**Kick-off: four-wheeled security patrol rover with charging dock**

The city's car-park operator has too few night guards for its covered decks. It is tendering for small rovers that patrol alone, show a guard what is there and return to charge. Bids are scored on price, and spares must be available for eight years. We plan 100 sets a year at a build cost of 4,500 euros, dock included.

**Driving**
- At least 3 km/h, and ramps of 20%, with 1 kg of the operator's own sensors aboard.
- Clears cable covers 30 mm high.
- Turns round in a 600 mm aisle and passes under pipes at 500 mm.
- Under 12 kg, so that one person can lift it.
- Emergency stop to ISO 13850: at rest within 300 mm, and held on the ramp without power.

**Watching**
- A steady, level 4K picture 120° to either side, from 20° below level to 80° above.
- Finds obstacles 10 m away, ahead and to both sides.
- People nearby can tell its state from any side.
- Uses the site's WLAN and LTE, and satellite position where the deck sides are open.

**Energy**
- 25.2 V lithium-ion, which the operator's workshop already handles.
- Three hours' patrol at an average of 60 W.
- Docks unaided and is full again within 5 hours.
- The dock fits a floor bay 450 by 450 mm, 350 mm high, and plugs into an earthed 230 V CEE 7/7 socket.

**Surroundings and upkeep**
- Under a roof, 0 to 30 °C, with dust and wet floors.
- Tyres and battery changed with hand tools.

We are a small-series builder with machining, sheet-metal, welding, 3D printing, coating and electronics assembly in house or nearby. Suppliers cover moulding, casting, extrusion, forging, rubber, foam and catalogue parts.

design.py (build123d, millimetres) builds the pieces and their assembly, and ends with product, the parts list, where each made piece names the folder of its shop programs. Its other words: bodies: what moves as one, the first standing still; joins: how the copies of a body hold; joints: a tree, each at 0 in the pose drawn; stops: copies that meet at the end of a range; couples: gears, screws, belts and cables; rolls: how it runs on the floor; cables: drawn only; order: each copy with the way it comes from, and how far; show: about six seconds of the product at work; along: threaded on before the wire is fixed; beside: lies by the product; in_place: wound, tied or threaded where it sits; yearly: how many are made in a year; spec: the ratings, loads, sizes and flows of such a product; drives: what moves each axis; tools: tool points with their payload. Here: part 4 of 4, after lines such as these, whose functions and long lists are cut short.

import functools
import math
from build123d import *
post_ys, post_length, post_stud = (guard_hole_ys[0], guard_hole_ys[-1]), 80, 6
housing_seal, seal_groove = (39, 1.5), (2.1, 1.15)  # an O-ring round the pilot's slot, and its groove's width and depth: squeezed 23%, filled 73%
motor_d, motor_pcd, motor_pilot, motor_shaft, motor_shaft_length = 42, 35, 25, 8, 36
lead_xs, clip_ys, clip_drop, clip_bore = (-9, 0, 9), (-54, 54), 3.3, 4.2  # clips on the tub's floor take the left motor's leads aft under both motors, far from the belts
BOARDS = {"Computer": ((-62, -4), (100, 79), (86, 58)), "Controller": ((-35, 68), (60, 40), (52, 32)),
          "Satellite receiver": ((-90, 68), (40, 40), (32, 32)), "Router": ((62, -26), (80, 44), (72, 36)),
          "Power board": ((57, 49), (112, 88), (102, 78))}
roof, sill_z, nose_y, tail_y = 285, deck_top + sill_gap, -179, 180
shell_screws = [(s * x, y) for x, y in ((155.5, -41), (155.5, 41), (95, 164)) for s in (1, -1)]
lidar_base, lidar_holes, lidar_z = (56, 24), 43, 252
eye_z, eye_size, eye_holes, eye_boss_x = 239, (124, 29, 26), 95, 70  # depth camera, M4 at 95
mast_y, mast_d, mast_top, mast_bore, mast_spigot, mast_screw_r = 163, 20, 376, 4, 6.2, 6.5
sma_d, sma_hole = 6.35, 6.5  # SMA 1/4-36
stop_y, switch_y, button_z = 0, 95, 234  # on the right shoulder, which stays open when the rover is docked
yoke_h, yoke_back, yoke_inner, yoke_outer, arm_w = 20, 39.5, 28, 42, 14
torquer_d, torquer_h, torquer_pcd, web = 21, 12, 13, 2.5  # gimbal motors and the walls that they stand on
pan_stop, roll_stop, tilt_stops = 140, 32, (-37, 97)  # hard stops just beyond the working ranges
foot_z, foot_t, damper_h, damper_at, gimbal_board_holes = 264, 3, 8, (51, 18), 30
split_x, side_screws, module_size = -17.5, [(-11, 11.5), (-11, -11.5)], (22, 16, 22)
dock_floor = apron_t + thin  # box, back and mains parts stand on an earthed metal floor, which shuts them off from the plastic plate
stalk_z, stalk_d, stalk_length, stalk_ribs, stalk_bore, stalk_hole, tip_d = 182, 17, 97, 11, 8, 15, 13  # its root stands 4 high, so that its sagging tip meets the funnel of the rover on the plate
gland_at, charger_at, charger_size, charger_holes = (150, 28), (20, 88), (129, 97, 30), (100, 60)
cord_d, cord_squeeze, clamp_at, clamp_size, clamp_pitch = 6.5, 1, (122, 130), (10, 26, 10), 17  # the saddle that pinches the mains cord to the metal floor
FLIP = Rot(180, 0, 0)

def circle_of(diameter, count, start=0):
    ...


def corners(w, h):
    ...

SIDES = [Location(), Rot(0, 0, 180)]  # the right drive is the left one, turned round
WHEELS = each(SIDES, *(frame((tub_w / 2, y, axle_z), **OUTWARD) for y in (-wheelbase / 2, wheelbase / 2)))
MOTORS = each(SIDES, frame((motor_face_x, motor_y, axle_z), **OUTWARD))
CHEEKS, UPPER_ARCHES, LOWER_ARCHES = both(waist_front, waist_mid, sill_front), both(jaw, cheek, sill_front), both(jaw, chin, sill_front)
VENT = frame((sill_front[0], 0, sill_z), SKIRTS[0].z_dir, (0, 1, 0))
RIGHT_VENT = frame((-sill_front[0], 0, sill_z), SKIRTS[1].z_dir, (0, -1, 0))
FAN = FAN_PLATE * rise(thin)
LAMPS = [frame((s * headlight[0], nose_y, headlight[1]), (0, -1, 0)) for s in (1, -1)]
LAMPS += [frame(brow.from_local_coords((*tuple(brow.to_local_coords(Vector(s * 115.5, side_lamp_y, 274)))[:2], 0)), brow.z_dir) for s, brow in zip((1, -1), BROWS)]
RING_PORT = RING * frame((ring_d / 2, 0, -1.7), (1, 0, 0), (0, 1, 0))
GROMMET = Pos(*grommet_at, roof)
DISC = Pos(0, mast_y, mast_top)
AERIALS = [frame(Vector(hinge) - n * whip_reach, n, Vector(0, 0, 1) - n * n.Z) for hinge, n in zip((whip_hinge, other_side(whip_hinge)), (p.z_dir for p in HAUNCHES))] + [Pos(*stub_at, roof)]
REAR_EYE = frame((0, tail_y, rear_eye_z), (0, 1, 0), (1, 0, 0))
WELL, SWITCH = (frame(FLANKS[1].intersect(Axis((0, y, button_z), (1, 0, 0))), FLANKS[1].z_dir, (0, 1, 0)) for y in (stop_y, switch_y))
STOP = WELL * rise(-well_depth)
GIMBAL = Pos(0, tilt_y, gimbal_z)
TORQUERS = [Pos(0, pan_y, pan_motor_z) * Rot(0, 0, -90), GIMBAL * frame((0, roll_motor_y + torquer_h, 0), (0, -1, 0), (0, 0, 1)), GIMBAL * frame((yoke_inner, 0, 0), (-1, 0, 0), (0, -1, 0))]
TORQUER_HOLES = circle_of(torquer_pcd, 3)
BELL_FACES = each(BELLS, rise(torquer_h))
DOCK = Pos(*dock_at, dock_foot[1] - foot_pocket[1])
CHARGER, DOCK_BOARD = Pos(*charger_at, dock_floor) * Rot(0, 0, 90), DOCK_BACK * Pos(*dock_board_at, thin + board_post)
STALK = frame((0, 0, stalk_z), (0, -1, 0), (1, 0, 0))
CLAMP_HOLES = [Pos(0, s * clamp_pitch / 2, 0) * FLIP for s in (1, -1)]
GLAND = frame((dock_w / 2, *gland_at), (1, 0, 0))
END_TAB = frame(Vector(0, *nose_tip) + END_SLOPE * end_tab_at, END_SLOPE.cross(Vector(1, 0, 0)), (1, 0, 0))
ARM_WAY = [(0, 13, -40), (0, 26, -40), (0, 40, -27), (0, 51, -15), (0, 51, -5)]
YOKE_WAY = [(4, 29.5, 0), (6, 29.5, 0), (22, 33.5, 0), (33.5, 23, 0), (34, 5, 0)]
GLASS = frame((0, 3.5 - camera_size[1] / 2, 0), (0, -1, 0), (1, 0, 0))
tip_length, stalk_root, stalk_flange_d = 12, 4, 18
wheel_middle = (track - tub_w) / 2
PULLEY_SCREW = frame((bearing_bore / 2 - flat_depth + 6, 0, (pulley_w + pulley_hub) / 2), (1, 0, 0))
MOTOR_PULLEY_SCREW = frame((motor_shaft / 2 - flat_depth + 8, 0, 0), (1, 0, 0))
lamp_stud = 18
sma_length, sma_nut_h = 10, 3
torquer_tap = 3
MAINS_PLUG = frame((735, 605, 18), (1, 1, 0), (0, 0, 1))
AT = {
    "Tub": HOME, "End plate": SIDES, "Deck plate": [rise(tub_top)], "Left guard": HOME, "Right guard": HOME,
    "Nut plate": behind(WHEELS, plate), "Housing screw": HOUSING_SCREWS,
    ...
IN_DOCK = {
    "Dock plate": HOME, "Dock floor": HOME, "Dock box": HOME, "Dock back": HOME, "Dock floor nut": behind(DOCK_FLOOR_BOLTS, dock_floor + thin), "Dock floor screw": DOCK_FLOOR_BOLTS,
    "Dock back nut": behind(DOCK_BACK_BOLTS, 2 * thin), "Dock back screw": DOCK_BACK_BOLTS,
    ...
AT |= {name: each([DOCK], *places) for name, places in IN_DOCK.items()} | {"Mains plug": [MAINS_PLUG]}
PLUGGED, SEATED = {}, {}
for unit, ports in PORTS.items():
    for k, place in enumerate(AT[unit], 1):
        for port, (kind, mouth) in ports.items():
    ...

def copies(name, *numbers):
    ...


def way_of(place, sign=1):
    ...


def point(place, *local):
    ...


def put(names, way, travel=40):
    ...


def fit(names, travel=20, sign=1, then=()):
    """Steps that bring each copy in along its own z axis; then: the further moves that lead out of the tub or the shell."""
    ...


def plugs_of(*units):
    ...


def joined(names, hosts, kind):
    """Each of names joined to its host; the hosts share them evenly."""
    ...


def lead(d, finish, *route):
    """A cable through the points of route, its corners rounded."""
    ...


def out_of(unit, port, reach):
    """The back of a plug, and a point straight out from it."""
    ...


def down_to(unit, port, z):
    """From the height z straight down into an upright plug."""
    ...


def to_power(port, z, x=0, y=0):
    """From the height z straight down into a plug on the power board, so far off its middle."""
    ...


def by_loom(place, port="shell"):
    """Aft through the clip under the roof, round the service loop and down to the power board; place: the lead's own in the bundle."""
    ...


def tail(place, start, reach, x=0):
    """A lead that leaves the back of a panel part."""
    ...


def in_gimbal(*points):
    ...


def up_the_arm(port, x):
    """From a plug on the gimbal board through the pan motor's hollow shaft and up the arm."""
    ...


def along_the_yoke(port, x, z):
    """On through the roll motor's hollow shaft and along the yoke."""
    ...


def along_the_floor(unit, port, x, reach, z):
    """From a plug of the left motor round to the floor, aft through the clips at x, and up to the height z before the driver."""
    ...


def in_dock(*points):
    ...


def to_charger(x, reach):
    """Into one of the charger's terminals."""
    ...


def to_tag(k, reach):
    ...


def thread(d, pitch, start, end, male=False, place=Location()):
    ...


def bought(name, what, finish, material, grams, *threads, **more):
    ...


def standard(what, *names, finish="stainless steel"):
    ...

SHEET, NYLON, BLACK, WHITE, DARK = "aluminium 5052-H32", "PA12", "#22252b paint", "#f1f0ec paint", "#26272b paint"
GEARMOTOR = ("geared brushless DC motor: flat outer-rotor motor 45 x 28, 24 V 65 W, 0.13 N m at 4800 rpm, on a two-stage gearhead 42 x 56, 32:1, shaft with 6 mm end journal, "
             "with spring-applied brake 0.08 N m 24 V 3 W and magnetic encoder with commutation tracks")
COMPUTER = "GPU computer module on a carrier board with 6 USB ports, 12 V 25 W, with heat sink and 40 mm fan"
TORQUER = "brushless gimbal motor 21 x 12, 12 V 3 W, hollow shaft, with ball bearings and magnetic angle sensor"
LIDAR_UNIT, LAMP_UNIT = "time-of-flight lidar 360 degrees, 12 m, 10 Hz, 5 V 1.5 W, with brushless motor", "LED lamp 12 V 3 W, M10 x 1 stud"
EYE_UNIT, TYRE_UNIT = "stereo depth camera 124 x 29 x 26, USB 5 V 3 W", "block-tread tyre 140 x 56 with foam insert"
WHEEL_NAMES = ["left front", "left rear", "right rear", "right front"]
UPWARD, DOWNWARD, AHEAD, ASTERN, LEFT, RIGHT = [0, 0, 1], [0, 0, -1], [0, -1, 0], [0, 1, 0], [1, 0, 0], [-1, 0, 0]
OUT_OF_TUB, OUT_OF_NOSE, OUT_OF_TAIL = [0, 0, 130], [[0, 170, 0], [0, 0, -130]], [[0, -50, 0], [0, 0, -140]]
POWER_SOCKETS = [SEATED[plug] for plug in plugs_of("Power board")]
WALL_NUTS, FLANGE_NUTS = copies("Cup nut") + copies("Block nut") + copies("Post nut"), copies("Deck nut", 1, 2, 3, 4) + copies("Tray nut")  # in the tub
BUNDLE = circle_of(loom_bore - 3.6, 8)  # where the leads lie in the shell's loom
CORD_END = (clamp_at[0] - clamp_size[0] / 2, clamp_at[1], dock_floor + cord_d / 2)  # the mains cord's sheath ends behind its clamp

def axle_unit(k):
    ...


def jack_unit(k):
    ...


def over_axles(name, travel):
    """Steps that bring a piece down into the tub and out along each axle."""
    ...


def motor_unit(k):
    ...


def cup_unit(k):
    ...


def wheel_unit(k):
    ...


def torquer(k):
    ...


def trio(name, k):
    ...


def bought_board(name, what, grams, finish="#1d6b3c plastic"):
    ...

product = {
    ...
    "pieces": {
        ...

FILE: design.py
        **standard("ISO4026 M4x6", "Wheel pulley screw", finish="blackened steel"), **standard("ISO4026 M4x8", "Motor pulley screw", finish="blackened steel"),
        **standard("CLINCH M4", "Cup nut", "Block nut", "Post nut", "Deck nut", "Bracket nut", "Tray nut", "Shell nut", "Dock floor nut", "Dock back nut"), **standard("CLINCH M3", "Fuse nut", "Lidar nut"),
        **standard("STANDOFF M3x8", "Driver standoff", "Board standoff"), **standard("STANDOFF M3x10", "Ring standoff"), **standard("STANDOFF M4x18", "Plate standoff"), **standard("STUD M4x12", "Earth stud"),
        **standard("INSERT M3x6", "Carrier insert", "Bezel insert", "Funnel insert", "Mast insert", "Foot insert", finish="brass"), **standard("INSERT M3x4", "Fan insert", finish="brass"),
        **standard("ISO7040 M8", "Wheel nut"), **standard("ISO10511 M4", "Earth nut"), **standard("ISO4035 M10x1", "Lamp nut"),
        **standard("ISO7089 M8", "Wheel washer"), **standard("ISO2338 3x16", "Hub pin"),
        **standard("BEARING 6000", "Bearing outer ring", "Bearing inner ring"), **standard("BEARING 626", "Cup outer ring", "Cup inner ring"), **standard("BEARING 684", "Pivot outer ring", "Pivot inner ring"),
        **standard("ORING 10x1.5", "Lamp seal", finish="black rubber"), **standard("ORING {}x{}".format(*housing_seal), "Housing seal", finish="black rubber"),

        **bought("Circlip", "internal circlip DIN 472 26 x 1.2", "blackened steel", "spring steel", 1, flexible=True), **bought("V-ring", "V-ring seal VA 13", "black rubber", "rubber NBR", 0.8),
        **bought("Axle clip", "external circlip DIN 471 10 x 1", "blackened steel", "spring steel", 0.35, flexible=True),
        **bought("Pivot pin", "ground pin 4 g6 x 16", "stainless steel", "stainless steel 304", 1.6), **bought("Shell spacer", "aluminium spacer 8 x 4.3 x 2", "aluminium", "aluminium", 0.2),
        **bought("Cable clip", "self-adhesive cable clip for 3 to 4 mm", "black plastic", "PA6", 0.4), **bought("Loom clip", "self-adhesive cable clip for 13 mm", "black plastic", "PA6", 1.5),
        **bought("Guard post", "black hexagon standoff M4 x 80, male and female", BLACK, "aluminium", 12, thread(4, 0.7, 0, -post_stud, True), thread(4, 0.7, post_length, post_length - 10)),
        **bought("Rim", "moulded wheel rim 90 x 48 for a 17 mm hexagon", "black plastic", "PA6", 78), **bought("Tyre", TYRE_UNIT, "#3e3f3c rubber", "rubber NR", 190), **bought("Tyre foam", TYRE_UNIT, "grey foam", "foam", 25),
        **bought("Wheel pulley", "5MGT pulley, 28 teeth, flanged, for a 9 mm belt, D bore 10 x 9", "aluminium", "aluminium", 55, thread(4, 0.7, 1, -5, place=PULLEY_SCREW)),
        **bought("Motor pulley", "5MGT twin pulley, 28 teeth, 25 wide, D bore 8 x 7", "aluminium", "aluminium", 92, thread(4, 0.7, 2.5, -7, place=MOTOR_PULLEY_SCREW)),
        **bought("Short belt", "toothed belt 330-5MGT-9", "black rubber", "rubber CR", 11), **bought("Long belt", "toothed belt 430-5MGT-9", "black rubber", "rubber CR", 14),
        **bought("Gearmotor", GEARMOTOR, "zinc steel", "steel", 530, *(thread(4, 0.7, 0, -8, place=hole) for hole in circle_of(motor_pcd, 4, 45))),
        **bought("Brake", GEARMOTOR, "blackened steel", "steel", 90), **bought("Encoder", GEARMOTOR, "black plastic", "ABS", 22), **bought("Motor shaft", GEARMOTOR, "steel", "steel", 18),
        **bought("Battery", "lithium-ion battery pack 7S4P, 25.2 V 10 Ah, with protection board and thermistor", "#2456a8 plastic", "PVC", 1600),
        **bought("Battery strap", "hook-and-loop strap 20 mm", "black fabric", "fabric", 8),
        **bought("Fuse holder", "mini blade fuse holder 30 A", "black plastic", "PA6", 12), **bought("Fuse", "mini blade fuse 20 A 32 V", "yellow plastic", "PA6", 1),
        **bought_board("Motor driver", "dual brushless motor driver, 10 to 60 V, 2 x 10 A, with encoder inputs, current limit, acceleration ramp and heat sinks", 70),
        **bought_board("Computer", COMPUTER, 165, "#30343a plastic"), **bought("Computer fan", COMPUTER, "black plastic", "PBT-GF30", 14),
        **bought_board("Controller", "microcontroller board with inertial sensor and watchdog, 5 V 0.5 W", 14), **bought_board("Satellite receiver", "GNSS receiver board, USB 5 V 0.5 W", 9, "#a3222a plastic"),
        **bought_board("Router", "wireless router board, WLAN and LTE, with serial port, 12 V 5 W", 22), **bought_board("Gimbal board", "three-axis gimbal controller board with 4K video encoder and Ethernet, 12 V 3.5 W", 12),
        **bought_board("Dock board", "charge control board with relay and contact sensing, 30 V 5 A", 22),
        **bought("Fan", "fan 40 x 40 x 10, 12 V 1 W", "black plastic", "PBT-GF30", 14),
        **bought("Lamp", LAMP_UNIT, "aluminium", "aluminium", 7, thread(10, 1, 0, -lamp_stud, True)), **bought("Lamp lens", LAMP_UNIT, "#f8fbff plastic", "PC", 1),
        **bought("Depth camera", EYE_UNIT, "#15161c plastic", "aluminium", 130, *(thread(4, 0.7, 0, -6, place=Pos(s * eye_holes / 2, 0, -eye_size[2]) * FLIP) for s in (1, -1))),
        **bought("Depth lens", EYE_UNIT, "#5a6070 plastic", "glass", 0.3),
        **bought("Lidar base", LIDAR_UNIT, "black plastic", "PC", 75, *(thread(3, 0.5, 0, -6, place=hole * FLIP) for hole in corners(lidar_holes, lidar_holes))),
        **bought("Lidar head", LIDAR_UNIT, "#111219 plastic", "PC", 35),
        **bought("Ring socket", "USB-C socket", "stainless steel", "stainless steel 304", 0.6), **bought("Ring plug", "angled USB-C plug", "black plastic", "PVC", 3),
        **bought("Grommet", "split push-in rubber grommet for a 13 mm hole", "black rubber", "rubber EPDM", 0.9), **bought("Ring spacer", "nylon spacer 6 x 3.2 x 10", "#d8d8d0 plastic", "PA6", 0.25),
        **bought("Satellite antenna", "active GNSS antenna, 100 mm disc", "#303136 plastic", "ASA", 100),
        **bought("Aerial socket", "SMA bulkhead socket with pigtail", "gold", "brass", 4, thread(sma_d, 0.706, 0, sma_length, True)), **bought("Aerial nut", "SMA nut 1/4-36 with lock washer", "gold", "brass", 0.7, thread(sma_d, 0.706, 0, sma_nut_h)),
        **bought("Whip antenna", "hinged whip antenna 2.4 and 5 GHz, SMA", "#1b1d22 plastic", "ABS", 32, thread(sma_d, 0.706, 0, 6)),
        **bought("Stub antenna", "stub antenna LTE, SMA", "#1b1d22 plastic", "ABS", 8, thread(sma_d, 0.706, 0, 6)),

        **bought("Stop button", "latching emergency stop switch 16 mm, two normally closed contacts, 30 V 3 A", "red plastic", "PA6", 16, thread(16, 1, 0, -14, True)),
        **bought("Main switch", "latching main switch 19 mm, 36 V 20 A", "stainless steel", "PA6", 22, thread(19, 1, 0, -14, True)),
        **bought("Rear camera", "bullet camera M16, USB 5 V 0.5 W", "black plastic", "ABS", 12, thread(16, 1, 0, -14, True)),
        **bought("Charge socket", "magnetic charging socket, 2 poles, 30 V 5 A", "nickel", "brass", 8, thread(12, 1, 0, -12, True)),
        **bought("Charge plug", "magnetic charging plug with sprung pin, 2 poles, 30 V 5 A, 8 N pull", "nickel", "brass", 9),
        **bought("Panel nut", "panel nut M16 x 1", "nickel", "brass", 3, thread(16, 1, 0, 3)), **bought("Switch nut", "panel nut M19 x 1", "nickel", "brass", 3.5, thread(19, 1, 0, 3)),
        **bought("Socket nut", "panel nut M12 x 1", "nickel", "brass", 2, thread(12, 1, 0, 3)),
        **bought("Damper", "rubber bobbin mount 8 x 8, M3 male and female", "#2c56b0 rubber", "rubber NR", 1.2, thread(3, 0.5, 0, -5, True), thread(3, 0.5, damper_h, damper_h - 4)),
        **bought("Gimbal stator", TORQUER, "aluminium", "aluminium", 8, *(thread(2, 0.4, 0, -torquer_tap, place=hole * FLIP) for hole in TORQUER_HOLES)),
        **bought("Gimbal rotor", TORQUER, "aluminium", "aluminium", 6, *(thread(2, 0.4, torquer_h, torquer_h - torquer_tap, place=hole) for hole in TORQUER_HOLES)),
        **bought("Camera module", "4K camera module with lens and inertial sensor, 5 V 1.5 W", "#4a4652 plastic", "ABS", 14), **bought("Camera glass", "cover glass 19 x 1", "clear", "glass", 0.7),
        **bought("USB plug", "USB-C plug", "black plastic", "PVC", 1.5), **bought("Signal plug", "keyed crimp plug, 4 poles, 2 mm pitch, 3 A a pole", "#efeadb plastic", "PA6", 0.5),
        **bought("Coax plug", "MMCX coaxial plug", "gold", "brass", 0.6), **bought("Head plug", "30-way micro-coaxial plug, 0.25 mm pitch", "stainless steel", "PA6", 0.1),
        **bought("Axis plug", "keyed plug, 8 poles, 0.8 mm pitch, 0.5 A a pole", "#efeadb plastic", "PA6", 0.1),
        **bought("Encoder plug", "latching crimp plug, 8 poles, 1.25 mm pitch", "#efeadb plastic", "PA6", 0.3),
        **bought("Motor plug", "keyed three-phase plug MR30, 15 A", "yellow plastic", "PA6", 1.5), **bought("Battery plug", "keyed battery plug XT60, female, 30 A", "yellow plastic", "PA6", 3),
        **bought("Battery socket", "board socket XT60, male, 30 A", "yellow plastic", "PA6", 3), **bought("Signal socket", "board socket, 4 poles, 2 mm pitch", "#efeadb plastic", "PA6", 0.4),
        **bought("Drive plug", "keyed power plug XT60, male, 30 A", "yellow plastic", "PA6", 3), **bought("Drive socket", "board socket XT60, female, 30 A", "yellow plastic", "PA6", 3),
        **bought("Switch plug", "latching Mega-Fit plug, 2 poles, 23 A", "black plastic", "PA6", 2), **bought("Switch socket", "Mega-Fit board socket, 2 poles", "black plastic", "PA6", 2),
        **bought("Shell plug", "latching Micro-Fit plug, 12 poles, 5 A a pole", "black plastic", "PA6", 2), **bought("Shell socket", "Micro-Fit board socket, 12 poles", "black plastic", "PA6", 2),
        **bought("Supply plug", "latching Micro-Fit plug, 2 poles, 5 A a pole", "black plastic", "PA6", 0.6), **bought("Supply socket", "Micro-Fit board socket, 2 poles", "black plastic", "PA6", 0.6),
        **bought("Control plug", "keyed crimp plug, 14 poles, 2 mm pitch", "#efeadb plastic", "PA6", 1), **bought("Control socket", "board socket, 14 poles, 2 mm pitch", "#efeadb plastic", "PA6", 1),
        **bought("Charger", "enclosed lithium-ion charger, 230 V to 29.4 V 3 A, 100 W, with fuse", "aluminium", "aluminium", 380, *(thread(3, 0.5, 0, -6, place=hole * FLIP) for hole in corners(*charger_holes))),
        **bought("Board support", "snap-in board support 8 mm", "#d8d8d0 plastic", "PA6", 0.3), **bought("Cord grip", "snap-in strain relief grommet for 6.5 mm cord", "black rubber", "TPE", 1.5),
        **bought("Cord clamp", "cord clamp saddle for 6.5 mm cord, two M3", "black plastic", "PA6-GF30", 3, *(thread(3, 0.5, 0, -clamp_size[2], place=hole) for hole in CLAMP_HOLES)),
        **bought("Earth tag", "toothed ring terminal M4", "zinc steel", "brass", 0.9), **bought("Dock foot", "rubber foot 20 x 3", "black rubber", "rubber NBR", 1.2),
        **bought("Mains plug", "earthed mains plug CEE 7/7, 230 V", "black plastic", "PVC", 45),
    },
    "bodies": {
        "chassis": ["Tub-1"],
        **{f"{name} wheel": [f"{piece}-{k}" for piece in ("Axle", "Inner spacer", "Axle clip", "V-ring", "Wheel hub", "Hub pin", "Rim", "Tyre", "Tyre foam", "Wheel washer", "Wheel nut", "Wheel pulley", "Wheel pulley screw")]
           + copies("Bearing inner ring", 2 * k - 1, 2 * k) for k, name in enumerate(WHEEL_NAMES, 1)},
        **{f"{side} motor": [f"Motor shaft-{k}", f"Motor pulley-{k}", f"Motor pulley screw-{k}", f"Cup inner ring-{k}"] for k, side in enumerate(("left", "right"), 1)},
        "pan": ["Gimbal arm-1", "Arm strip-1", "Gimbal rotor-1", "Gimbal stator-2", *trio("Rotor screw", 1), *trio("Stator screw", 2), *copies("Gimbal cap", 1, 3)],
        "roll": ["Gimbal yoke-1", "Yoke strip-1", "Gimbal rotor-2", "Gimbal stator-3", *trio("Rotor screw", 2), *trio("Stator screw", 3), *copies("Gimbal cap", 2, 4, 5), "Pivot pin-1", "Pivot inner ring-1"],
        "camera": ["Camera body-1", "Gimbal rotor-3", "Camera side-1", "Camera module-1", "Camera glass-1", *trio("Rotor screw", 3), *copies("Camera screw"), "Pivot outer ring-1"],
        "lidar": ["Lidar head-1"],
    },
    # Set screws, and the screws of drive, tub and gimbal, go in with threadlocker; the deck plate lies on non-setting sealant. Neither is drawn
    "joins": [
        *joined(copies("End plate"), ["Tub-1"], "weld"),  # TIG, ground flush
        # the shell's panels locate each other by their fingers, and are tacked on a flat table with the sill clamped down
        *joined(["Chin-1", "Left cheek-1", "Right cheek-1", "Left haunch-1", "Right haunch-1", "Sill-1"], ["Hood-1"], "weld"),
        *joined(["Left cheek-1", "Right cheek-1"], ["Chin-1"], "weld"), *joined(["Chin-1", "Left haunch-1", "Right haunch-1"], ["Sill-1"], "weld"),
        # nuts, standoffs and studs in sheet are self-clinching: the metal flows into their groove
        *joined(copies("Shell nut"), ["Sill-1"], "press"), *joined(copies("Ring standoff"), ["Hood-1"], "press"),
        *joined(WALL_NUTS + FLANGE_NUTS + copies("Driver standoff"), ["Tub-1"], "press"), *joined(copies("Deck nut", 5, 6), ["Left guard-1", "Right guard-1"], "press"),
        *joined(copies("Bracket nut"), copies("Motor bracket"), "press"),
        *joined(copies("Fuse nut") + copies("Plate standoff"), ["Deck plate-1"], "press"), *joined(copies("Board standoff"), ["Electronics plate-1"], "press"),
        *joined(copies("Lidar nut"), ["Lidar bracket-1"], "press"),
        # housings and cups are bored K7, and the hub pins are m6: drawn at their nominal sizes
        *joined(copies("Bearing outer ring"), copies("Bearing housing"), "press"), *joined(copies("Bearing inner ring"), copies("Axle"), "press"), *joined(copies("Cup outer ring"), copies("Bearing cup"), "press"),
        *joined(copies("Hub pin"), copies("Axle"), "press"), *joined(copies("V-ring"), copies("Axle"), "press"), *joined(copies("Tyre"), copies("Rim"), "glue"),
        *joined(copies("Battery strap"), ["Battery-1"], "tie"),  # closed by hook and loop
        ["Fuse-1", "Fuse holder-1", "press"], *joined(copies("Vent filter"), ["Left vent-1", "Right vent-1"], "snap"),
        # knurled inserts, set with heat
        *joined(copies("Carrier insert"), ["Sensor carrier-1"], "press"), *joined(copies("Bezel insert"), ["Camera bezel-1"], "press"), *joined(copies("Fan insert"), ["Left vent-1"], "press"),
        *joined(copies("Funnel insert"), ["Charge funnel-1"], "press"),
        *joined(copies("Mast insert"), ["Mast-1"], "press"), *joined(copies("Foot insert"), ["Gimbal foot-1"], "press"),
        # bonded with structural sealant
        *joined(["Left vent-1", "Right vent-1", "Camera bezel-1", "Sensor carrier-1", "Mast plate-1", "Stop well-1"], ["Hood-1"], "glue"), ["Gimbal ring-1", "Hatch-1", "glue"], ["Camera glass-1", "Camera body-1", "glue"],
        ["Ring socket-1", "Ring board-1", "solder"], *joined(POWER_SOCKETS, ["Power board-1"], "solder"), ["Ring plug-1", "Ring socket-1", "press"], ["Grommet-1", "Hood-1", "snap"],
        # on adhesive film; the caps and strips peel off to free the gimbal's screws and leads
        ["Shell gasket-1", "Deck plate-1", "glue"], *joined(copies("Cable clip"), ["Tub-1"], "glue"), ["Loom clip-1", "Hood-1", "glue"], ["Camera module-1", "Camera body-1", "glue"],
        *joined(copies("Gimbal cap", 1, 3) + ["Arm strip-1"], ["Gimbal arm-1"], "glue"), *joined(copies("Gimbal cap", 2, 4, 5) + ["Yoke strip-1"], ["Gimbal yoke-1"], "glue"),
        # retaining compound
        ["Pivot outer ring-1", "Camera side-1", "glue"],
        ["Pivot pin-1", "Gimbal yoke-1", "press"], *([plug, seat, "press"] for plug, seat in SEATED.items()),
        *joined(copies("Dock back nut") + copies("Dock floor nut", 1, 2, 3) + copies("Earth stud", 2, 3), ["Dock box-1"], "press"), *joined(copies("Dock floor nut", 4, 5, 6) + ["Earth stud-1"], ["Dock back-1"], "press"),
        ["Earth stud-4", "Dock floor-1", "press"],
        *joined(copies("Board support"), ["Dock back-1"], "snap"), *joined(copies("Board support"), ["Dock board-1"], "snap"), ["Cord grip-1", "Dock box-1", "snap"],
        # self-adhesive
        ["Dock marker-1", "Dock box-1", "glue"], ["Dock buffer-1", "Dock box-1", "glue"],
        ["Plug stalk-1", "Dock box-1", "snap"], ["Charge plug-1", "Plug stalk-1", "snap"], *joined(copies("Dock foot"), ["Dock plate-1"], "press"),
    ],
    "joints": [
        *({"name": f"{name} wheel", "type": "hinge", "on": "chassis", "moves": f"{name} wheel", "at": point(place, 0, 0, wheel_middle), "axis": LEFT} for name, place in zip(WHEEL_NAMES, WHEELS)),
        *({"name": f"{side} motor", "type": "hinge", "on": "chassis", "moves": f"{side} motor", "at": point(place), "axis": LEFT} for side, place in zip(("left", "right"), MOTORS)),
        {"name": "camera pan", "type": "hinge", "on": "chassis", "moves": "pan", "at": point(BELL_FACES[0]), "axis": UPWARD, "range": [-pan_stop, pan_stop]},
        {"name": "camera roll", "type": "hinge", "on": "pan", "moves": "roll", "at": point(BELL_FACES[1]), "axis": AHEAD, "range": [-roll_stop, roll_stop]},
        {"name": "camera tilt", "type": "hinge", "on": "roll", "moves": "camera", "at": point(GIMBAL), "axis": RIGHT, "range": list(tilt_stops)},
        {"name": "lidar", "type": "hinge", "on": "chassis", "moves": "lidar", "at": point(AT["Lidar head"][0]), "axis": UPWARD},
    ],
    "couples": [
        *({"follows": f"{name} wheel", "drive": f"{name.split()[0]} motor", "between": [f"Wheel pulley-{k + 1}", f"Motor pulley-{k // 2 + 1}"], "belt": f"{'Long' if k % 2 else 'Short'} belt-{k // 2 + 1}"}
          for k, name in enumerate(WHEEL_NAMES)),
    ],
    # The gimbal's controller keeps to 135 degrees of pan, 30 of roll and -32 to 92 of tilt; the lugs meet beyond that.
    "stops": [{"joint": f"camera {axis}", "at": end, "between": pair} for axis, ends, pair in (("pan", (-pan_stop, pan_stop), ["Gimbal arm-1", "Gimbal foot-1"]),
              ("roll", (-roll_stop, roll_stop), ["Gimbal yoke-1", "Gimbal arm-1"]), ("tilt", tilt_stops, ["Camera side-1", "Gimbal yoke-1"])) for end in ends],
    "rolls": {"along": AHEAD, "wheels": [[f"{name} wheel", f"Tyre-{k}"] for k, name in enumerate(WHEEL_NAMES, 1)], "driven_by": "left front wheel"},
    # A flat brushless motor of the 45 mm class gives 0.13 N m at 4800 rpm without a pause (0.037 N m an ampere, 0.6 ohm). Through 32:1 at 81% that is 3.4 N m and 150 rpm a side, 1.1 m/s.
    # The rated 3 N m takes 3.1 A and loses 6 W in the winding; the peak takes 6.3 A. Turning on the spot asks 2.1 N m, and speeding up on 15 degrees 1.5.
    # The driver's ramp is set to 2 m/s2, so that the nose stays down on an uphill start. One belt alone carries 135 N at 3 N m, and is rated about 7 N m.
    # Each brake gives 2.6 N m at the wheels when its coil is dead; standing on 15 degrees with 1 kg aboard takes 1.0.
    # The gimbal is balanced to 0.0012 N m. The fans' rotors, the whips' hinges and the buttons are drawn fixed
    "drives": [
        {"joint": "left motor", "by": ["Gearmotor-1", "Motor shaft-1"], "rated": 3, "peak": 6, "speed": 900, "brake": True},
        {"joint": "right motor", "by": ["Gearmotor-2", "Motor shaft-2"], "rated": 3, "peak": 6, "speed": 900, "brake": True},
        {"joint": "camera pan", "by": torquer(1), "rated": 0.008, "peak": 0.015, "speed": 90},
        {"joint": "camera roll", "by": torquer(2), "rated": 0.008, "peak": 0.015, "speed": 90},
        {"joint": "camera tilt", "by": torquer(3), "rated": 0.008, "peak": 0.015, "speed": 90},
        {"joint": "lidar", "by": ["Lidar base-1", "Lidar head-1"], "rated": 0.002, "peak": 0.004, "speed": 3600},
    ],
    "tools": [{"on": "Hood-1", "at": [0, 0, roof], "payload_kg": 1}, {"on": "Camera body-1", "at": point(GIMBAL * GLASS), "payload_kg": 0}],
    # The dock is a unit of its own, which stays on the floor while the rover drives
    "beside": [copy for name in (*IN_DOCK, "Mains plug") for copy in copies(name)] + plugs_of("Dock board"),
    # Rails
    #   25.2 V, 9.5 A rated and 16 A peak: battery, 20 A fuse, power board, main switch and back (2.5 mm2 leads, XT60 and Mega-Fit plugs). Every load lies behind the switch.
    #   Motor supply, 25.2 V, 6.5 A rated and 13 A peak: through two relays in series on the power board to the motor driver, whose capacitors are first charged through 22 ohm.
    #     Each coil lies in series with a contact of the stop button and a watchdog output of the controller; the computer stays on.
    #     The controller reads both contacts and the voltage behind each relay, and closes them only after a reset and with neither stuck.
    #     With the relays open, a diode returns the braking current to the battery, and holds the driver to 30 V. With the main switch open too, the clamp holds it under 54 V; it bears 60.
    #   Brakes, 24 V 0.25 A: from the stop button's second contact through a transistor. The stop button, the watchdog, the main switch or a flat battery lets them fall in.
    #   12 V 6 A, of which 3.9 A is used: computer with its USB loads 31 W, gimbal 14 W, fans 2 W. The controller shuts this converter down on the dock.
    #   12 V 2 A, of which 1.4 A is used: router 5 W, and the four lamps 12 W through a transistor.
    #     The router stays on, and has a serial lead to the controller: an alarm or the operator's call passes over it, and the controller starts the 6 A converter again.
    #   5 V 1 A: controller. The computer's USB ports feed depth camera, rear camera, lidar, ring board and satellite receiver.
    #   Charge, 29.4 V 3 A: charger, dock board, plug, socket, a fuse and the diodes that keep the socket dead, to the battery's side of the main switch.
    #     Switched off, the rover is dead and takes all 3 A; asleep it takes 2.7 A, and is full in about 4 hours. The dock board closes its relay when a small test current flows.
    #     The controller reads the socket's voltage, which tells it that it has docked, and the battery's.
    # Drivers
    #   Gearmotors: the motor driver's two three-phase channels, limited to 6.5 A each; brakes: the power board.
    #   Encoders: the motor driver, which feeds them, commutates by them, and sends their counts to the controller.
    #   Gimbal motors, their angle sensors and the camera module: the gimbal board, through the hollow shafts. Its encoder sends the video to the router.
    # The computer's own fan blows through its fins, which then stand about 26 K over the air in the shell; the vent's fan changes that air.
    # The leads into the shell are 250 longer than drawn and tied to the loom's loop, so that it can be set down beside the tub and unplugged
    # The gimbal's plugs pass end-on through the hollow shafts and keyholes, and their leads are laid into the open channels.
    "cables": [
        # battery, fuse, power board, main switch, motor driver
        lead(3, "red rubber", (15, 103, 128), (15, 115, 128), (26, 115, 160), (26, 140, 160), (42, 140, 160)),
        lead(3, "red rubber", (82, 140, 160), (95, 140, 160), (95, 128, 216), *to_power("battery", 216, -3.6)),
        lead(3, "black rubber", (7, 103, 128), (7, 121, 128), (60, 116, 135), (64, 112, 208), *to_power("battery", 208, 3.6)),
        *(lead(3, "red rubber", *tail(SWITCH, 30, 10, 4 * pole), (-60, switch_y + 4 * pole, 226), (-10 - 3 * pole, 56 + 3 * pole, 244), *by_loom(Pos(-1.5 * pole, 0, 0), "switch")) for pole in (1, -1)),
        *(lead(3, finish, (6 + 3.6 * pole, 117, 65.1), (6 + 3.6 * pole, 117, 108 - 2 * pole), (76 + 3.6 * pole, 117, 108 - 2 * pole), (76 + 3.6 * pole, 117, 209), *to_power("drive", 209, 3.6 * pole))
          for finish, pole in (("red rubber", 1), ("black rubber", -1))),
        # motors, brakes and encoders
        lead(4, "black rubber", *along_the_floor("Gearmotor-1", "power", lead_xs[1], 16, 78), *down_to("Motor driver-1", "left", 78)),
        lead(4, "black rubber", *out_of("Gearmotor-2", "power", 8), *down_to("Motor driver-1", "right", 86)),
        lead(3, "black rubber", *along_the_floor("Brake-1", "coil", lead_xs[2], 37, 92), (55, 106, 92), (80, 106, 152), (106, 106, 202), *to_power("left brake", 202)),
        lead(3, "black rubber", *out_of("Brake-2", "coil", 47), (47, 101, 110), (74, 101, 152), (100, 101, 207), *to_power("right brake", 207)),
        lead(3, "grey rubber", *along_the_floor("Encoder-1", "signal", lead_xs[0], 28, 86), *down_to("Motor driver-1", "left_encoder", 86)),
        lead(3, "grey rubber", *out_of("Encoder-2", "signal", 8), (44, 82, 84), *down_to("Motor driver-1", "right_encoder", 84)),
        lead(3, "grey rubber", *down_to("Motor driver-1", "control", 130)[::-1], (-21, 110, 155), (-21, 110, 205), *down_to("Controller-1", "driver", 205)),
        # between the boards
        lead(4, "grey rubber", *down_to("Controller-1", "power", 204)[::-1], (12, 42, 204), *to_power("control", 204)),
        lead(3.4, "black rubber", *down_to("Computer-1", "power", 208)[::-1], *to_power("computer", 208)),
        lead(3, "black rubber", *down_to("Router-1", "power", 212)[::-1], *to_power("router", 212)),
        lead(3, "grey rubber", *down_to("Router-1", "controller", 216)[::-1], (4, 24, 216), *down_to("Controller-1", "router", 216)),
        lead(3, "blue rubber", *down_to("Router-1", "network", 220)[::-1], *down_to("Computer-1", "network", 220)),
        lead(3, "black rubber", *down_to("Controller-1", "host", 210)[::-1], *down_to("Computer-1", "controller", 210)),
        lead(3, "black rubber", *down_to("Satellite receiver-1", "host", 210)[::-1], *down_to("Computer-1", "satellite", 210)),
        # sensors in the shell
        lead(3.5, "black rubber", *out_of("Depth camera-1", "host", 20), *down_to("Computer-1", "depth", 232)),
        lead(3, "black rubber", *out_of("Lidar base-1", "host", 14), *down_to("Computer-1", "lidar", 222)),
        lead(3, "blue rubber", *out_of("Gimbal board-1", "network", 18), *down_to("Router-1", "gimbal", 224)),
        lead(2, "black rubber", point(RING_PORT, -18, 0, 6), point(GROMMET, 0, 0, 6.8), point(GROMMET, 0, 0, -45), (30, 0, 216), *down_to("Computer-1", "ring", 210)),
        lead(3, "black rubber", *tail(REAR_EYE, 20, 25), (-95, 40, 238), *down_to("Computer-1", "rear", 238)),
        # aerials
        lead(2, "#b98a62 rubber", point(DISC), (0, mast_y, 266), (-20, 130, 262), *down_to("Satellite receiver-1", "aerial", 232)),
        lead(2, "#b98a62 rubber", *tail(AT["Aerial socket"][0], 9, 10), (125, 100, 228), *down_to("Router-1", "left", 228)),
        lead(2, "#b98a62 rubber", *tail(AT["Aerial socket"][1], 9, 10), (-110, 100, 204), (-110, -25, 200), (-90, -55, 222), *down_to("Router-1", "right", 218)),
        lead(2, "#b98a62 rubber", *tail(AT["Aerial socket"][2], 9, 10), *down_to("Router-1", "stub", 240)),
        # the shell's loom ends in one plug: lamps, gimbal supply, stop button, charge socket and fan
        lead(2.4, "black rubber", *tail(LAMPS[0], lamp_stud, 25), (75, 28, 262), *by_loom(BUNDLE[1])),
        lead(2.4, "black rubber", *tail(LAMPS[2], lamp_stud, 14), (70, 36, 258), *by_loom(BUNDLE[0])),
        lead(2.4, "black rubber", *tail(LAMPS[1], lamp_stud, 25), (-75, 20, 262), *by_loom(BUNDLE[2])),
        lead(2.4, "black rubber", *tail(LAMPS[3], lamp_stud, 14), (-70, 30, 258), *by_loom(BUNDLE[3])),
        lead(3, "black rubber", *out_of("Gimbal board-1", "power", 14), (12, 28, 230), *by_loom(BUNDLE[6])),
        lead(3.4, "yellow rubber", *tail(STOP, 30, 10), (-40, 40, 262), *by_loom(BUNDLE[4])),
        lead(3.4, "black rubber", *tail(AT["Charge socket"][0], 12, 13), (-4, 101, 220), (-24, 60, 258), *by_loom(BUNDLE[5])),
        *(lead(1.2, finish, point(FAN, 20, pole, 7), point(FAN, 28, pole, 7), (120, 40 + pole, 240), (50, 40 + pole, 256), *by_loom(BUNDLE[7] * Pos(0.7 * pole, 0, 0))) for finish, pole in (("red rubber", 1), ("black rubber", -1))),
        # gimbal: pan motor, roll motor, tilt motor, camera
        lead(1, "black rubber", *out_of("Gimbal board-1", "pan", 3), point(TORQUERS[0], -torquer_pcd / 2, 0, 0)),
        lead(1, "black rubber", *up_the_arm("roll", -1.05), *in_gimbal((0, ARM_WAY[-1][1], -torquer_pcd / 2)), point(TORQUERS[1], -torquer_pcd / 2, 0, 0)),
        lead(1, "black rubber", *along_the_yoke("tilt", 0, -0.55), *in_gimbal((YOKE_WAY[-1][0], torquer_pcd / 2, 0)), point(TORQUERS[2], -torquer_pcd / 2, 0, 0)),
        lead(1, "grey rubber", *along_the_yoke("head", 1.05, 0.55), *in_gimbal((YOKE_WAY[-1][0], 0, 0), (yoke_inner, 0, 0)), "camera", *in_gimbal((yoke_inner - torquer_h, 0, 0), (module_size[0] / 2, 0, 0))),
        # dock: the mains cord as far as its clamp; live and neutral to the charger; the earth, which is the longest core, to a stud of its own
        lead(cord_d, "black rubber", point(MAINS_PLUG), (690, 560, 8), (630, 520, 4), (555, 526, 4), (445, 590, 4), (311, 755, 4), (225, 812, 29), point(DOCK * GLAND, 0, 0, -18), *in_dock((142, *CORD_END[1:]), CORD_END)),
        *(lead(2.5, finish, *in_dock((CORD_END[0], CORD_END[1] + y, CORD_END[2] + 1), (106, CORD_END[1] + y, CORD_END[2] + 1)), *to_charger(x, 12)) for finish, x, y in (("brown rubber", 35, 1.4), ("blue rubber", 26, -1.4))),
        lead(2.5, "#8fb52a rubber", *in_dock((*CORD_END[:2], CORD_END[2] - 1.4), (102, CORD_END[1], CORD_END[2] - 1.4), (105, 95, dock_floor + 4), (105, 70, 45)), *to_tag(1, 20)),
        # a second stud bonds the back, the floor and the charger to the box
        lead(2.5, "#8fb52a rubber", *to_tag(2, 20)[::-1], *in_dock((100, 62, 76), (130, 130, 110)), *to_tag(0, 26)),
        lead(2.5, "#8fb52a rubber", *to_tag(2, 16)[::-1], *in_dock((90, 60, 20), (120, 84, 20)), *to_tag(3, 20)),
        lead(2.5, "#8fb52a rubber", *to_tag(3, 24)[::-1], *in_dock((128, 105, dock_floor + 22)), *to_charger(17, 20)[1:]),
        # charger to board, board to plug
        lead(4, "black rubber", *to_charger(-25, 22)[::-1], point(DOCK * CHARGER, -25, -70, 100), *out_of("Dock board-1", "supply", 40)[::-1]),
        lead(4, "black rubber", *out_of("Dock board-1", "stalk", 60), point(DOCK * STALK, 0, 0, -50), point(DOCK * STALK, 0, 0, stalk_length - tip_length)),
    ],
    "order": [
        # tub
        {"put": ["Tub-1"]}, *fit(WALL_NUTS, 8, then=[OUT_OF_TUB]), *fit(FLANGE_NUTS, 8), *fit(copies("Driver standoff"), 12, -1),
        *(put([f"End plate-{k}"], way_of(side * END_TAB), 70) for k, side in enumerate(SIDES, 1)),
        # drive
        *(step for k in range(1, 5) for step in axle_unit(k)), *over_axles("Nut plate", 35), *fit(copies("Housing screw")), *over_axles("Wheel pulley", 30), *fit(copies("Wheel pulley screw")),
        *(step for k in range(1, 5) for step in jack_unit(k)), *fit(copies("Block screw")),
        # the endless belts are hung over the pulleys while the motors are still loose; each is then tensioned by its jack screw, and the housing's screws and the jack's nut are torqued
        *motor_unit(1), *motor_unit(2), *({"put": [name], "in_place": "wound"} for name in copies("Short belt") + copies("Long belt")), *fit(copies("Bracket screw")),
        *cup_unit(1), *cup_unit(2), *fit(copies("Cup screw")),
        # the left motor's leads are pushed under both motors and clipped to the open floor before and behind them
        put(copies("Cable clip"), UPWARD, 120), *fit(plugs_of("Gearmotor", "Brake", "Encoder"), 8, then=[OUT_OF_TUB]),
        put(["Motor driver-1"], UPWARD, 120), *fit(copies("Driver screw")), *fit(plugs_of("Motor driver"), 120),
        # deck and battery
        {"group": "deck", "steps": [{"put": ["Deck plate-1"]}, *fit(copies("Fuse nut"), 8), *fit(copies("Plate standoff"), 25, -1), put(["Shell gasket-1"], UPWARD, 30), put(copies("Shell spacer"), UPWARD, 10)]},
        put(["@deck"], UPWARD), *fit(copies("Deck screw", 1, 2, 3, 4)), put(["Fuse holder-1"], UPWARD), *fit(copies("Fuse screw")),
        {"group": "battery", "steps": [{"put": ["Battery tray-1"]}, put(["Battery-1"], UPWARD, 60), {"put": copies("Battery strap"), "in_place": "wound"}]},
        put(["@battery"], UPWARD, 80), *fit(copies("Tray screw")), *fit(plugs_of("Battery"), 10),
        # wheels and guards
        *fit(copies("Guard post")),
        *(step for k in range(1, 5) for step in wheel_unit(k)), *fit(copies("Wheel washer")), *fit(copies("Wheel nut")),
        *(step for k, guard, way in ((5, "Left guard-1", LEFT), (6, "Right guard-1", RIGHT))
          for step in ({"group": guard[:-2], "steps": [{"put": [guard]}, *fit(copies("Deck nut", k), 8)]}, put([f"@{guard[:-2]}"], way))),
        *fit(copies("Guard screw") + copies("Deck screw", 5, 6)),
        # electronics
        {"group": "power board", "steps": [{"put": ["Power board-1"]}, *fit(POWER_SOCKETS, 10)]},
        {"group": "electronics", "steps": [{"put": ["Electronics plate-1"]}, *fit(copies("Board standoff"), 12, -1), put(["Computer-1", "Computer fan-1"], UPWARD), put(["Controller-1", "Satellite receiver-1", "Router-1"], UPWARD),
                                           put(["@power board"], UPWARD), *fit(copies("Board screw")), *fit(plugs_of(*BOARDS), 10)]},
        put(["@electronics"], UPWARD), *fit(copies("Plate screw")), put(["Fuse-1"], UPWARD, 15),
        # gimbal, from the camera down
        {"group": "camera", "steps": [{"put": ["Camera body-1"]}, put(torquer(3), LEFT, 20), *fit(trio("Rotor screw", 3), 40), put(["Camera module-1"], RIGHT), put(["Camera glass-1"], AHEAD, 10),
                                      put(["Camera side-1"], RIGHT, 15), *fit(copies("Camera screw")), put(["Pivot outer ring-1", "Pivot inner ring-1"], RIGHT, 10)]},
        {"group": "yoke", "steps": [{"put": ["Gimbal yoke-1"]}, put(torquer(2), ASTERN, 20), *fit(trio("Rotor screw", 2), 12), *fit(copies("Gimbal cap", 2), 5), put(["@camera"], AHEAD, 50),
                                    *fit(trio("Stator screw", 3)), put(["Pivot pin-1"], RIGHT, 25), put(["Yoke strip-1"], DOWNWARD, 20), *fit(copies("Gimbal cap", 4, 5), 5)]},
        {"group": "gimbal", "steps": [{"put": ["Gimbal arm-1"]}, put(torquer(1), DOWNWARD, 20), *fit(trio("Rotor screw", 1), 12), *fit(copies("Gimbal cap", 1), 5), put(["@yoke"], AHEAD, 50),
                                      *fit(trio("Stator screw", 2)), put(["Arm strip-1"], RIGHT, 20), *fit(copies("Gimbal cap", 3), 5)]},
        # what goes into the shell
        {"group": "left vent", "steps": [{"put": ["Left vent-1"]}, *fit(copies("Fan insert"), 10), *fit(["Vent filter-1"], 15, -1), *fit(["Fan plate-1"]), *fit(["Fan-1"]), *fit(copies("Fan screw"))]},
        {"group": "right vent", "steps": [{"put": ["Right vent-1"]}, *fit(["Vent filter-2"], 15, -1)]},
        {"group": "carrier", "steps": [{"put": ["Sensor carrier-1"]}, *fit(copies("Carrier insert"), 10), *fit(copies("Damper"), 10)]},
        {"group": "depth camera", "steps": [{"put": ["Camera bezel-1"]}, *fit(copies("Bezel insert"), 10), put(["Depth camera-1", *copies("Depth lens")], ASTERN), put(["Camera bracket-1"], ASTERN, 10),
                                            *fit(copies("Depth camera screw") + copies("Camera bracket screw") + plugs_of("Depth camera"))]},
        {"group": "lidar", "steps": [{"put": ["Lidar bracket-1"]}, *fit(copies("Lidar nut"), 8), put(["Lidar base-1", "Lidar head-1"], UPWARD), *fit(copies("Lidar screw") + plugs_of("Lidar base"))]},
        {"group": "mast", "steps": [{"put": ["Mast-1"]}, *fit(copies("Mast insert"), 10), put(["Satellite antenna-1"], UPWARD, 10), *fit(copies("Disc screw"))]},
        {"group": "funnel", "steps": [{"put": ["Charge funnel-1"]}, *fit(copies("Funnel insert"), 10), *fit(["Charge socket-1"], 30), *fit(["Socket nut-1"], 15)]},
        {"group": "stop", "steps": [{"put": ["Stop well-1"]}, *fit(["Stop button-1"], 40), *fit(["Panel nut-1"], 30)]},
        {"group": "foot", "steps": [{"put": ["Gimbal foot-1"]}, *fit(copies("Foot insert"), 10)]},
        {"group": "ring", "steps": [{"put": ["Ring board-1"]}, put(["Ring socket-1"], DOWNWARD, 10), put(["Ring plug-1"], LEFT, 10)]},
        {"group": "shell", "steps": [
            {"put": ["Hood-1"]}, *fit(copies("Ring standoff"), 140, -1), put(["Chin-1"], [0, -0.6, -0.8]), put(["Left cheek-1"], way_of(Location(CHEEKS[0]))), put(["Right cheek-1"], way_of(Location(CHEEKS[1]))),
            put(["Left haunch-1"], way_of(AERIALS[0])), put(["Right haunch-1"], way_of(AERIALS[1])), put(["Sill-1"], DOWNWARD),
            # here the seams are welded, the sill is drilled from a jig, its nuts are squeezed in, and the shell is coated
            *({"put": [f"Shell nut-{k}"], "path": [[0, 0, 4], [round(-x / 3), round(-y / 3), 0], [0, 0, -30]]} for k, (x, y) in enumerate(shell_screws, 1)),
            *({"put": [f"@{side} vent"], "path": [[round(-2 * v, 2) for v in way_of(vent)], [-2 * s, 0, 3], [-60 * s, 0, 0], [0, 22, 0], [0, 0, -80]]} for s, side, vent in ((1, "left", VENT), (-1, "right", RIGHT_VENT))),
            {"put": ["@carrier"], "path": [[0, 0, -50], [0, 110, 0], [0, 0, -100]]},
            *fit(copies("Lamp seal"), 10), *(put([f"Lamp-{k}", f"Lamp lens-{k}"], way_of(place), 25) for k, place in enumerate(LAMPS, 1)),
            *fit(copies("Lamp nut", 1, 2), then=OUT_OF_NOSE), *fit(copies("Lamp nut", 3, 4)),
            {"put": ["@depth camera"], "path": OUT_OF_NOSE},
            {"put": ["@lidar"], "path": [[0, 0, -60], [0, 110, 0], [0, 0, -100]]}, *fit(copies("Lidar bracket screw")),
            *fit(["Mast plate-1"], 10, -1, OUT_OF_TAIL), put(["@mast"], UPWARD, 10), *fit(copies("Mast screw"), then=OUT_OF_TAIL), *fit(copies("Aerial socket"), 25, -1, OUT_OF_TAIL), *fit(copies("Aerial nut"), 12),
            put(["@stop"], way_of(WELL), 55), *fit(["Rear camera-1", "Main switch-1"], 40), *fit(["Panel nut-2", "Switch nut-1"], 30), put(["@funnel"], AHEAD, 30), *fit(copies("Funnel screw")),
            put(["Loom clip-1"], DOWNWARD, 140), put(["Grommet-1"], UPWARD, 10), put(["@ring"], UPWARD, 20), put(copies("Ring spacer"), UPWARD, 10), put(["Ring cover-1"], UPWARD, 10), *fit(copies("Ring screw"), 25),
            put(["@foot"], DOWNWARD, 140), *fit(copies("Foot screw")),
            put(["Hatch-1"], UPWARD, 20), put(copies("Hatch tab"), UPWARD, 10), *fit(copies("Tab screw")), put(["Gimbal ring-1"], UPWARD, 10),
            put(["@gimbal"], UPWARD, 30), *fit(trio("Stator screw", 1)),
            {"group": "gimbal board", "steps": [{"put": ["Gimbal board-1"]}, *fit(plugs_of("Gimbal board"), 10)]}, put(["@gimbal board"], DOWNWARD, 130), *fit(copies("Gimbal board screw"))]},
        put(["@shell"], UPWARD, 100), *fit(copies("Shell screw") + copies("Tail screw"), 14), *fit(copies("Whip antenna") + ["Stub antenna-1"], 12),
        # dock
        {"group": "dock back", "steps": [{"put": ["Dock back-1"]}, *fit(copies("Dock floor nut", 4, 5, 6), 8), *fit(["Earth stud-1"], 15, -1), *fit(["Earth tag-1"]), *fit(copies("Board support") + ["Earth nut-1"]),
                                         *fit(["Dock board-1"]), *fit(plugs_of("Dock board"), 10)]},
        {"group": "dock box", "steps": [{"put": ["Dock box-1"]}, *fit(copies("Dock back nut") + copies("Dock floor nut", 1, 2, 3), 8),
                                        *fit(copies("Earth stud", 2, 3), 15, -1), *fit(copies("Earth tag", 2, 3)), *fit(copies("Earth nut", 2, 3)), put(["Plug stalk-1"], AHEAD, 15),
                                        *fit(["Charge plug-1", "Cord grip-1", "Dock marker-1"]), put(["Dock buffer-1"], AHEAD, 10)]},
        {"group": "dock floor", "steps": [{"put": ["Dock floor-1"]}, *fit(["Earth stud-4"], 15, -1), *fit(["Earth tag-4"]), *fit(["Earth nut-4"]), put(["Charger-1"], UPWARD), *fit(copies("Charger screw"))]},
        {"group": "dock", "steps": [{"put": ["Dock plate-1"]}, put(copies("Dock foot"), DOWNWARD, 10), put(["@dock floor"], UPWARD, 10), put(["@dock box"], UPWARD, 50), *fit(copies("Dock floor screw", 1, 2, 3)),
                                    {"put": ["Cord clamp-1"], "path": [[0, 0, 10], [0, 90, 0]]}, *fit(copies("Clamp screw")), put(["@dock back"], ASTERN, 60), *fit(copies("Dock back screw") + copies("Dock floor screw", 4, 5, 6))]},
        put(["@dock"], UPWARD, 20), put(["Mains plug-1"], UPWARD, 20),
    ],
    "show": [
        {"light": True, "move": {"lidar": 360}, "seconds": 0.5},
        {"move": {"left motor": 360, "right motor": 360, "lidar": 1440, "camera pan": 100, "camera tilt": 15}, "seconds": 1.6},
        {"move": {"lidar": 2520, "camera pan": -100, "camera tilt": 60, "camera roll": 20}, "seconds": 1.6},
        {"move": {"lidar": 3240, "camera pan": -30, "camera tilt": -20, "camera roll": -20}, "seconds": 1},
        {"move": {"left motor": 0, "right motor": 0, "lidar": 4320, "camera pan": 0, "camera tilt": 0, "camera roll": 0}, "seconds": 1.6},
    ],
    # For use indoors or under a roof: the seals keep out dust and the tyres' splash, but the vents and the gaps round lidar, gimbal and hatch are open.
    "spec": {"grams": 10000, "volts": 25.2, "watts": 60, "run_hours": 3},
}
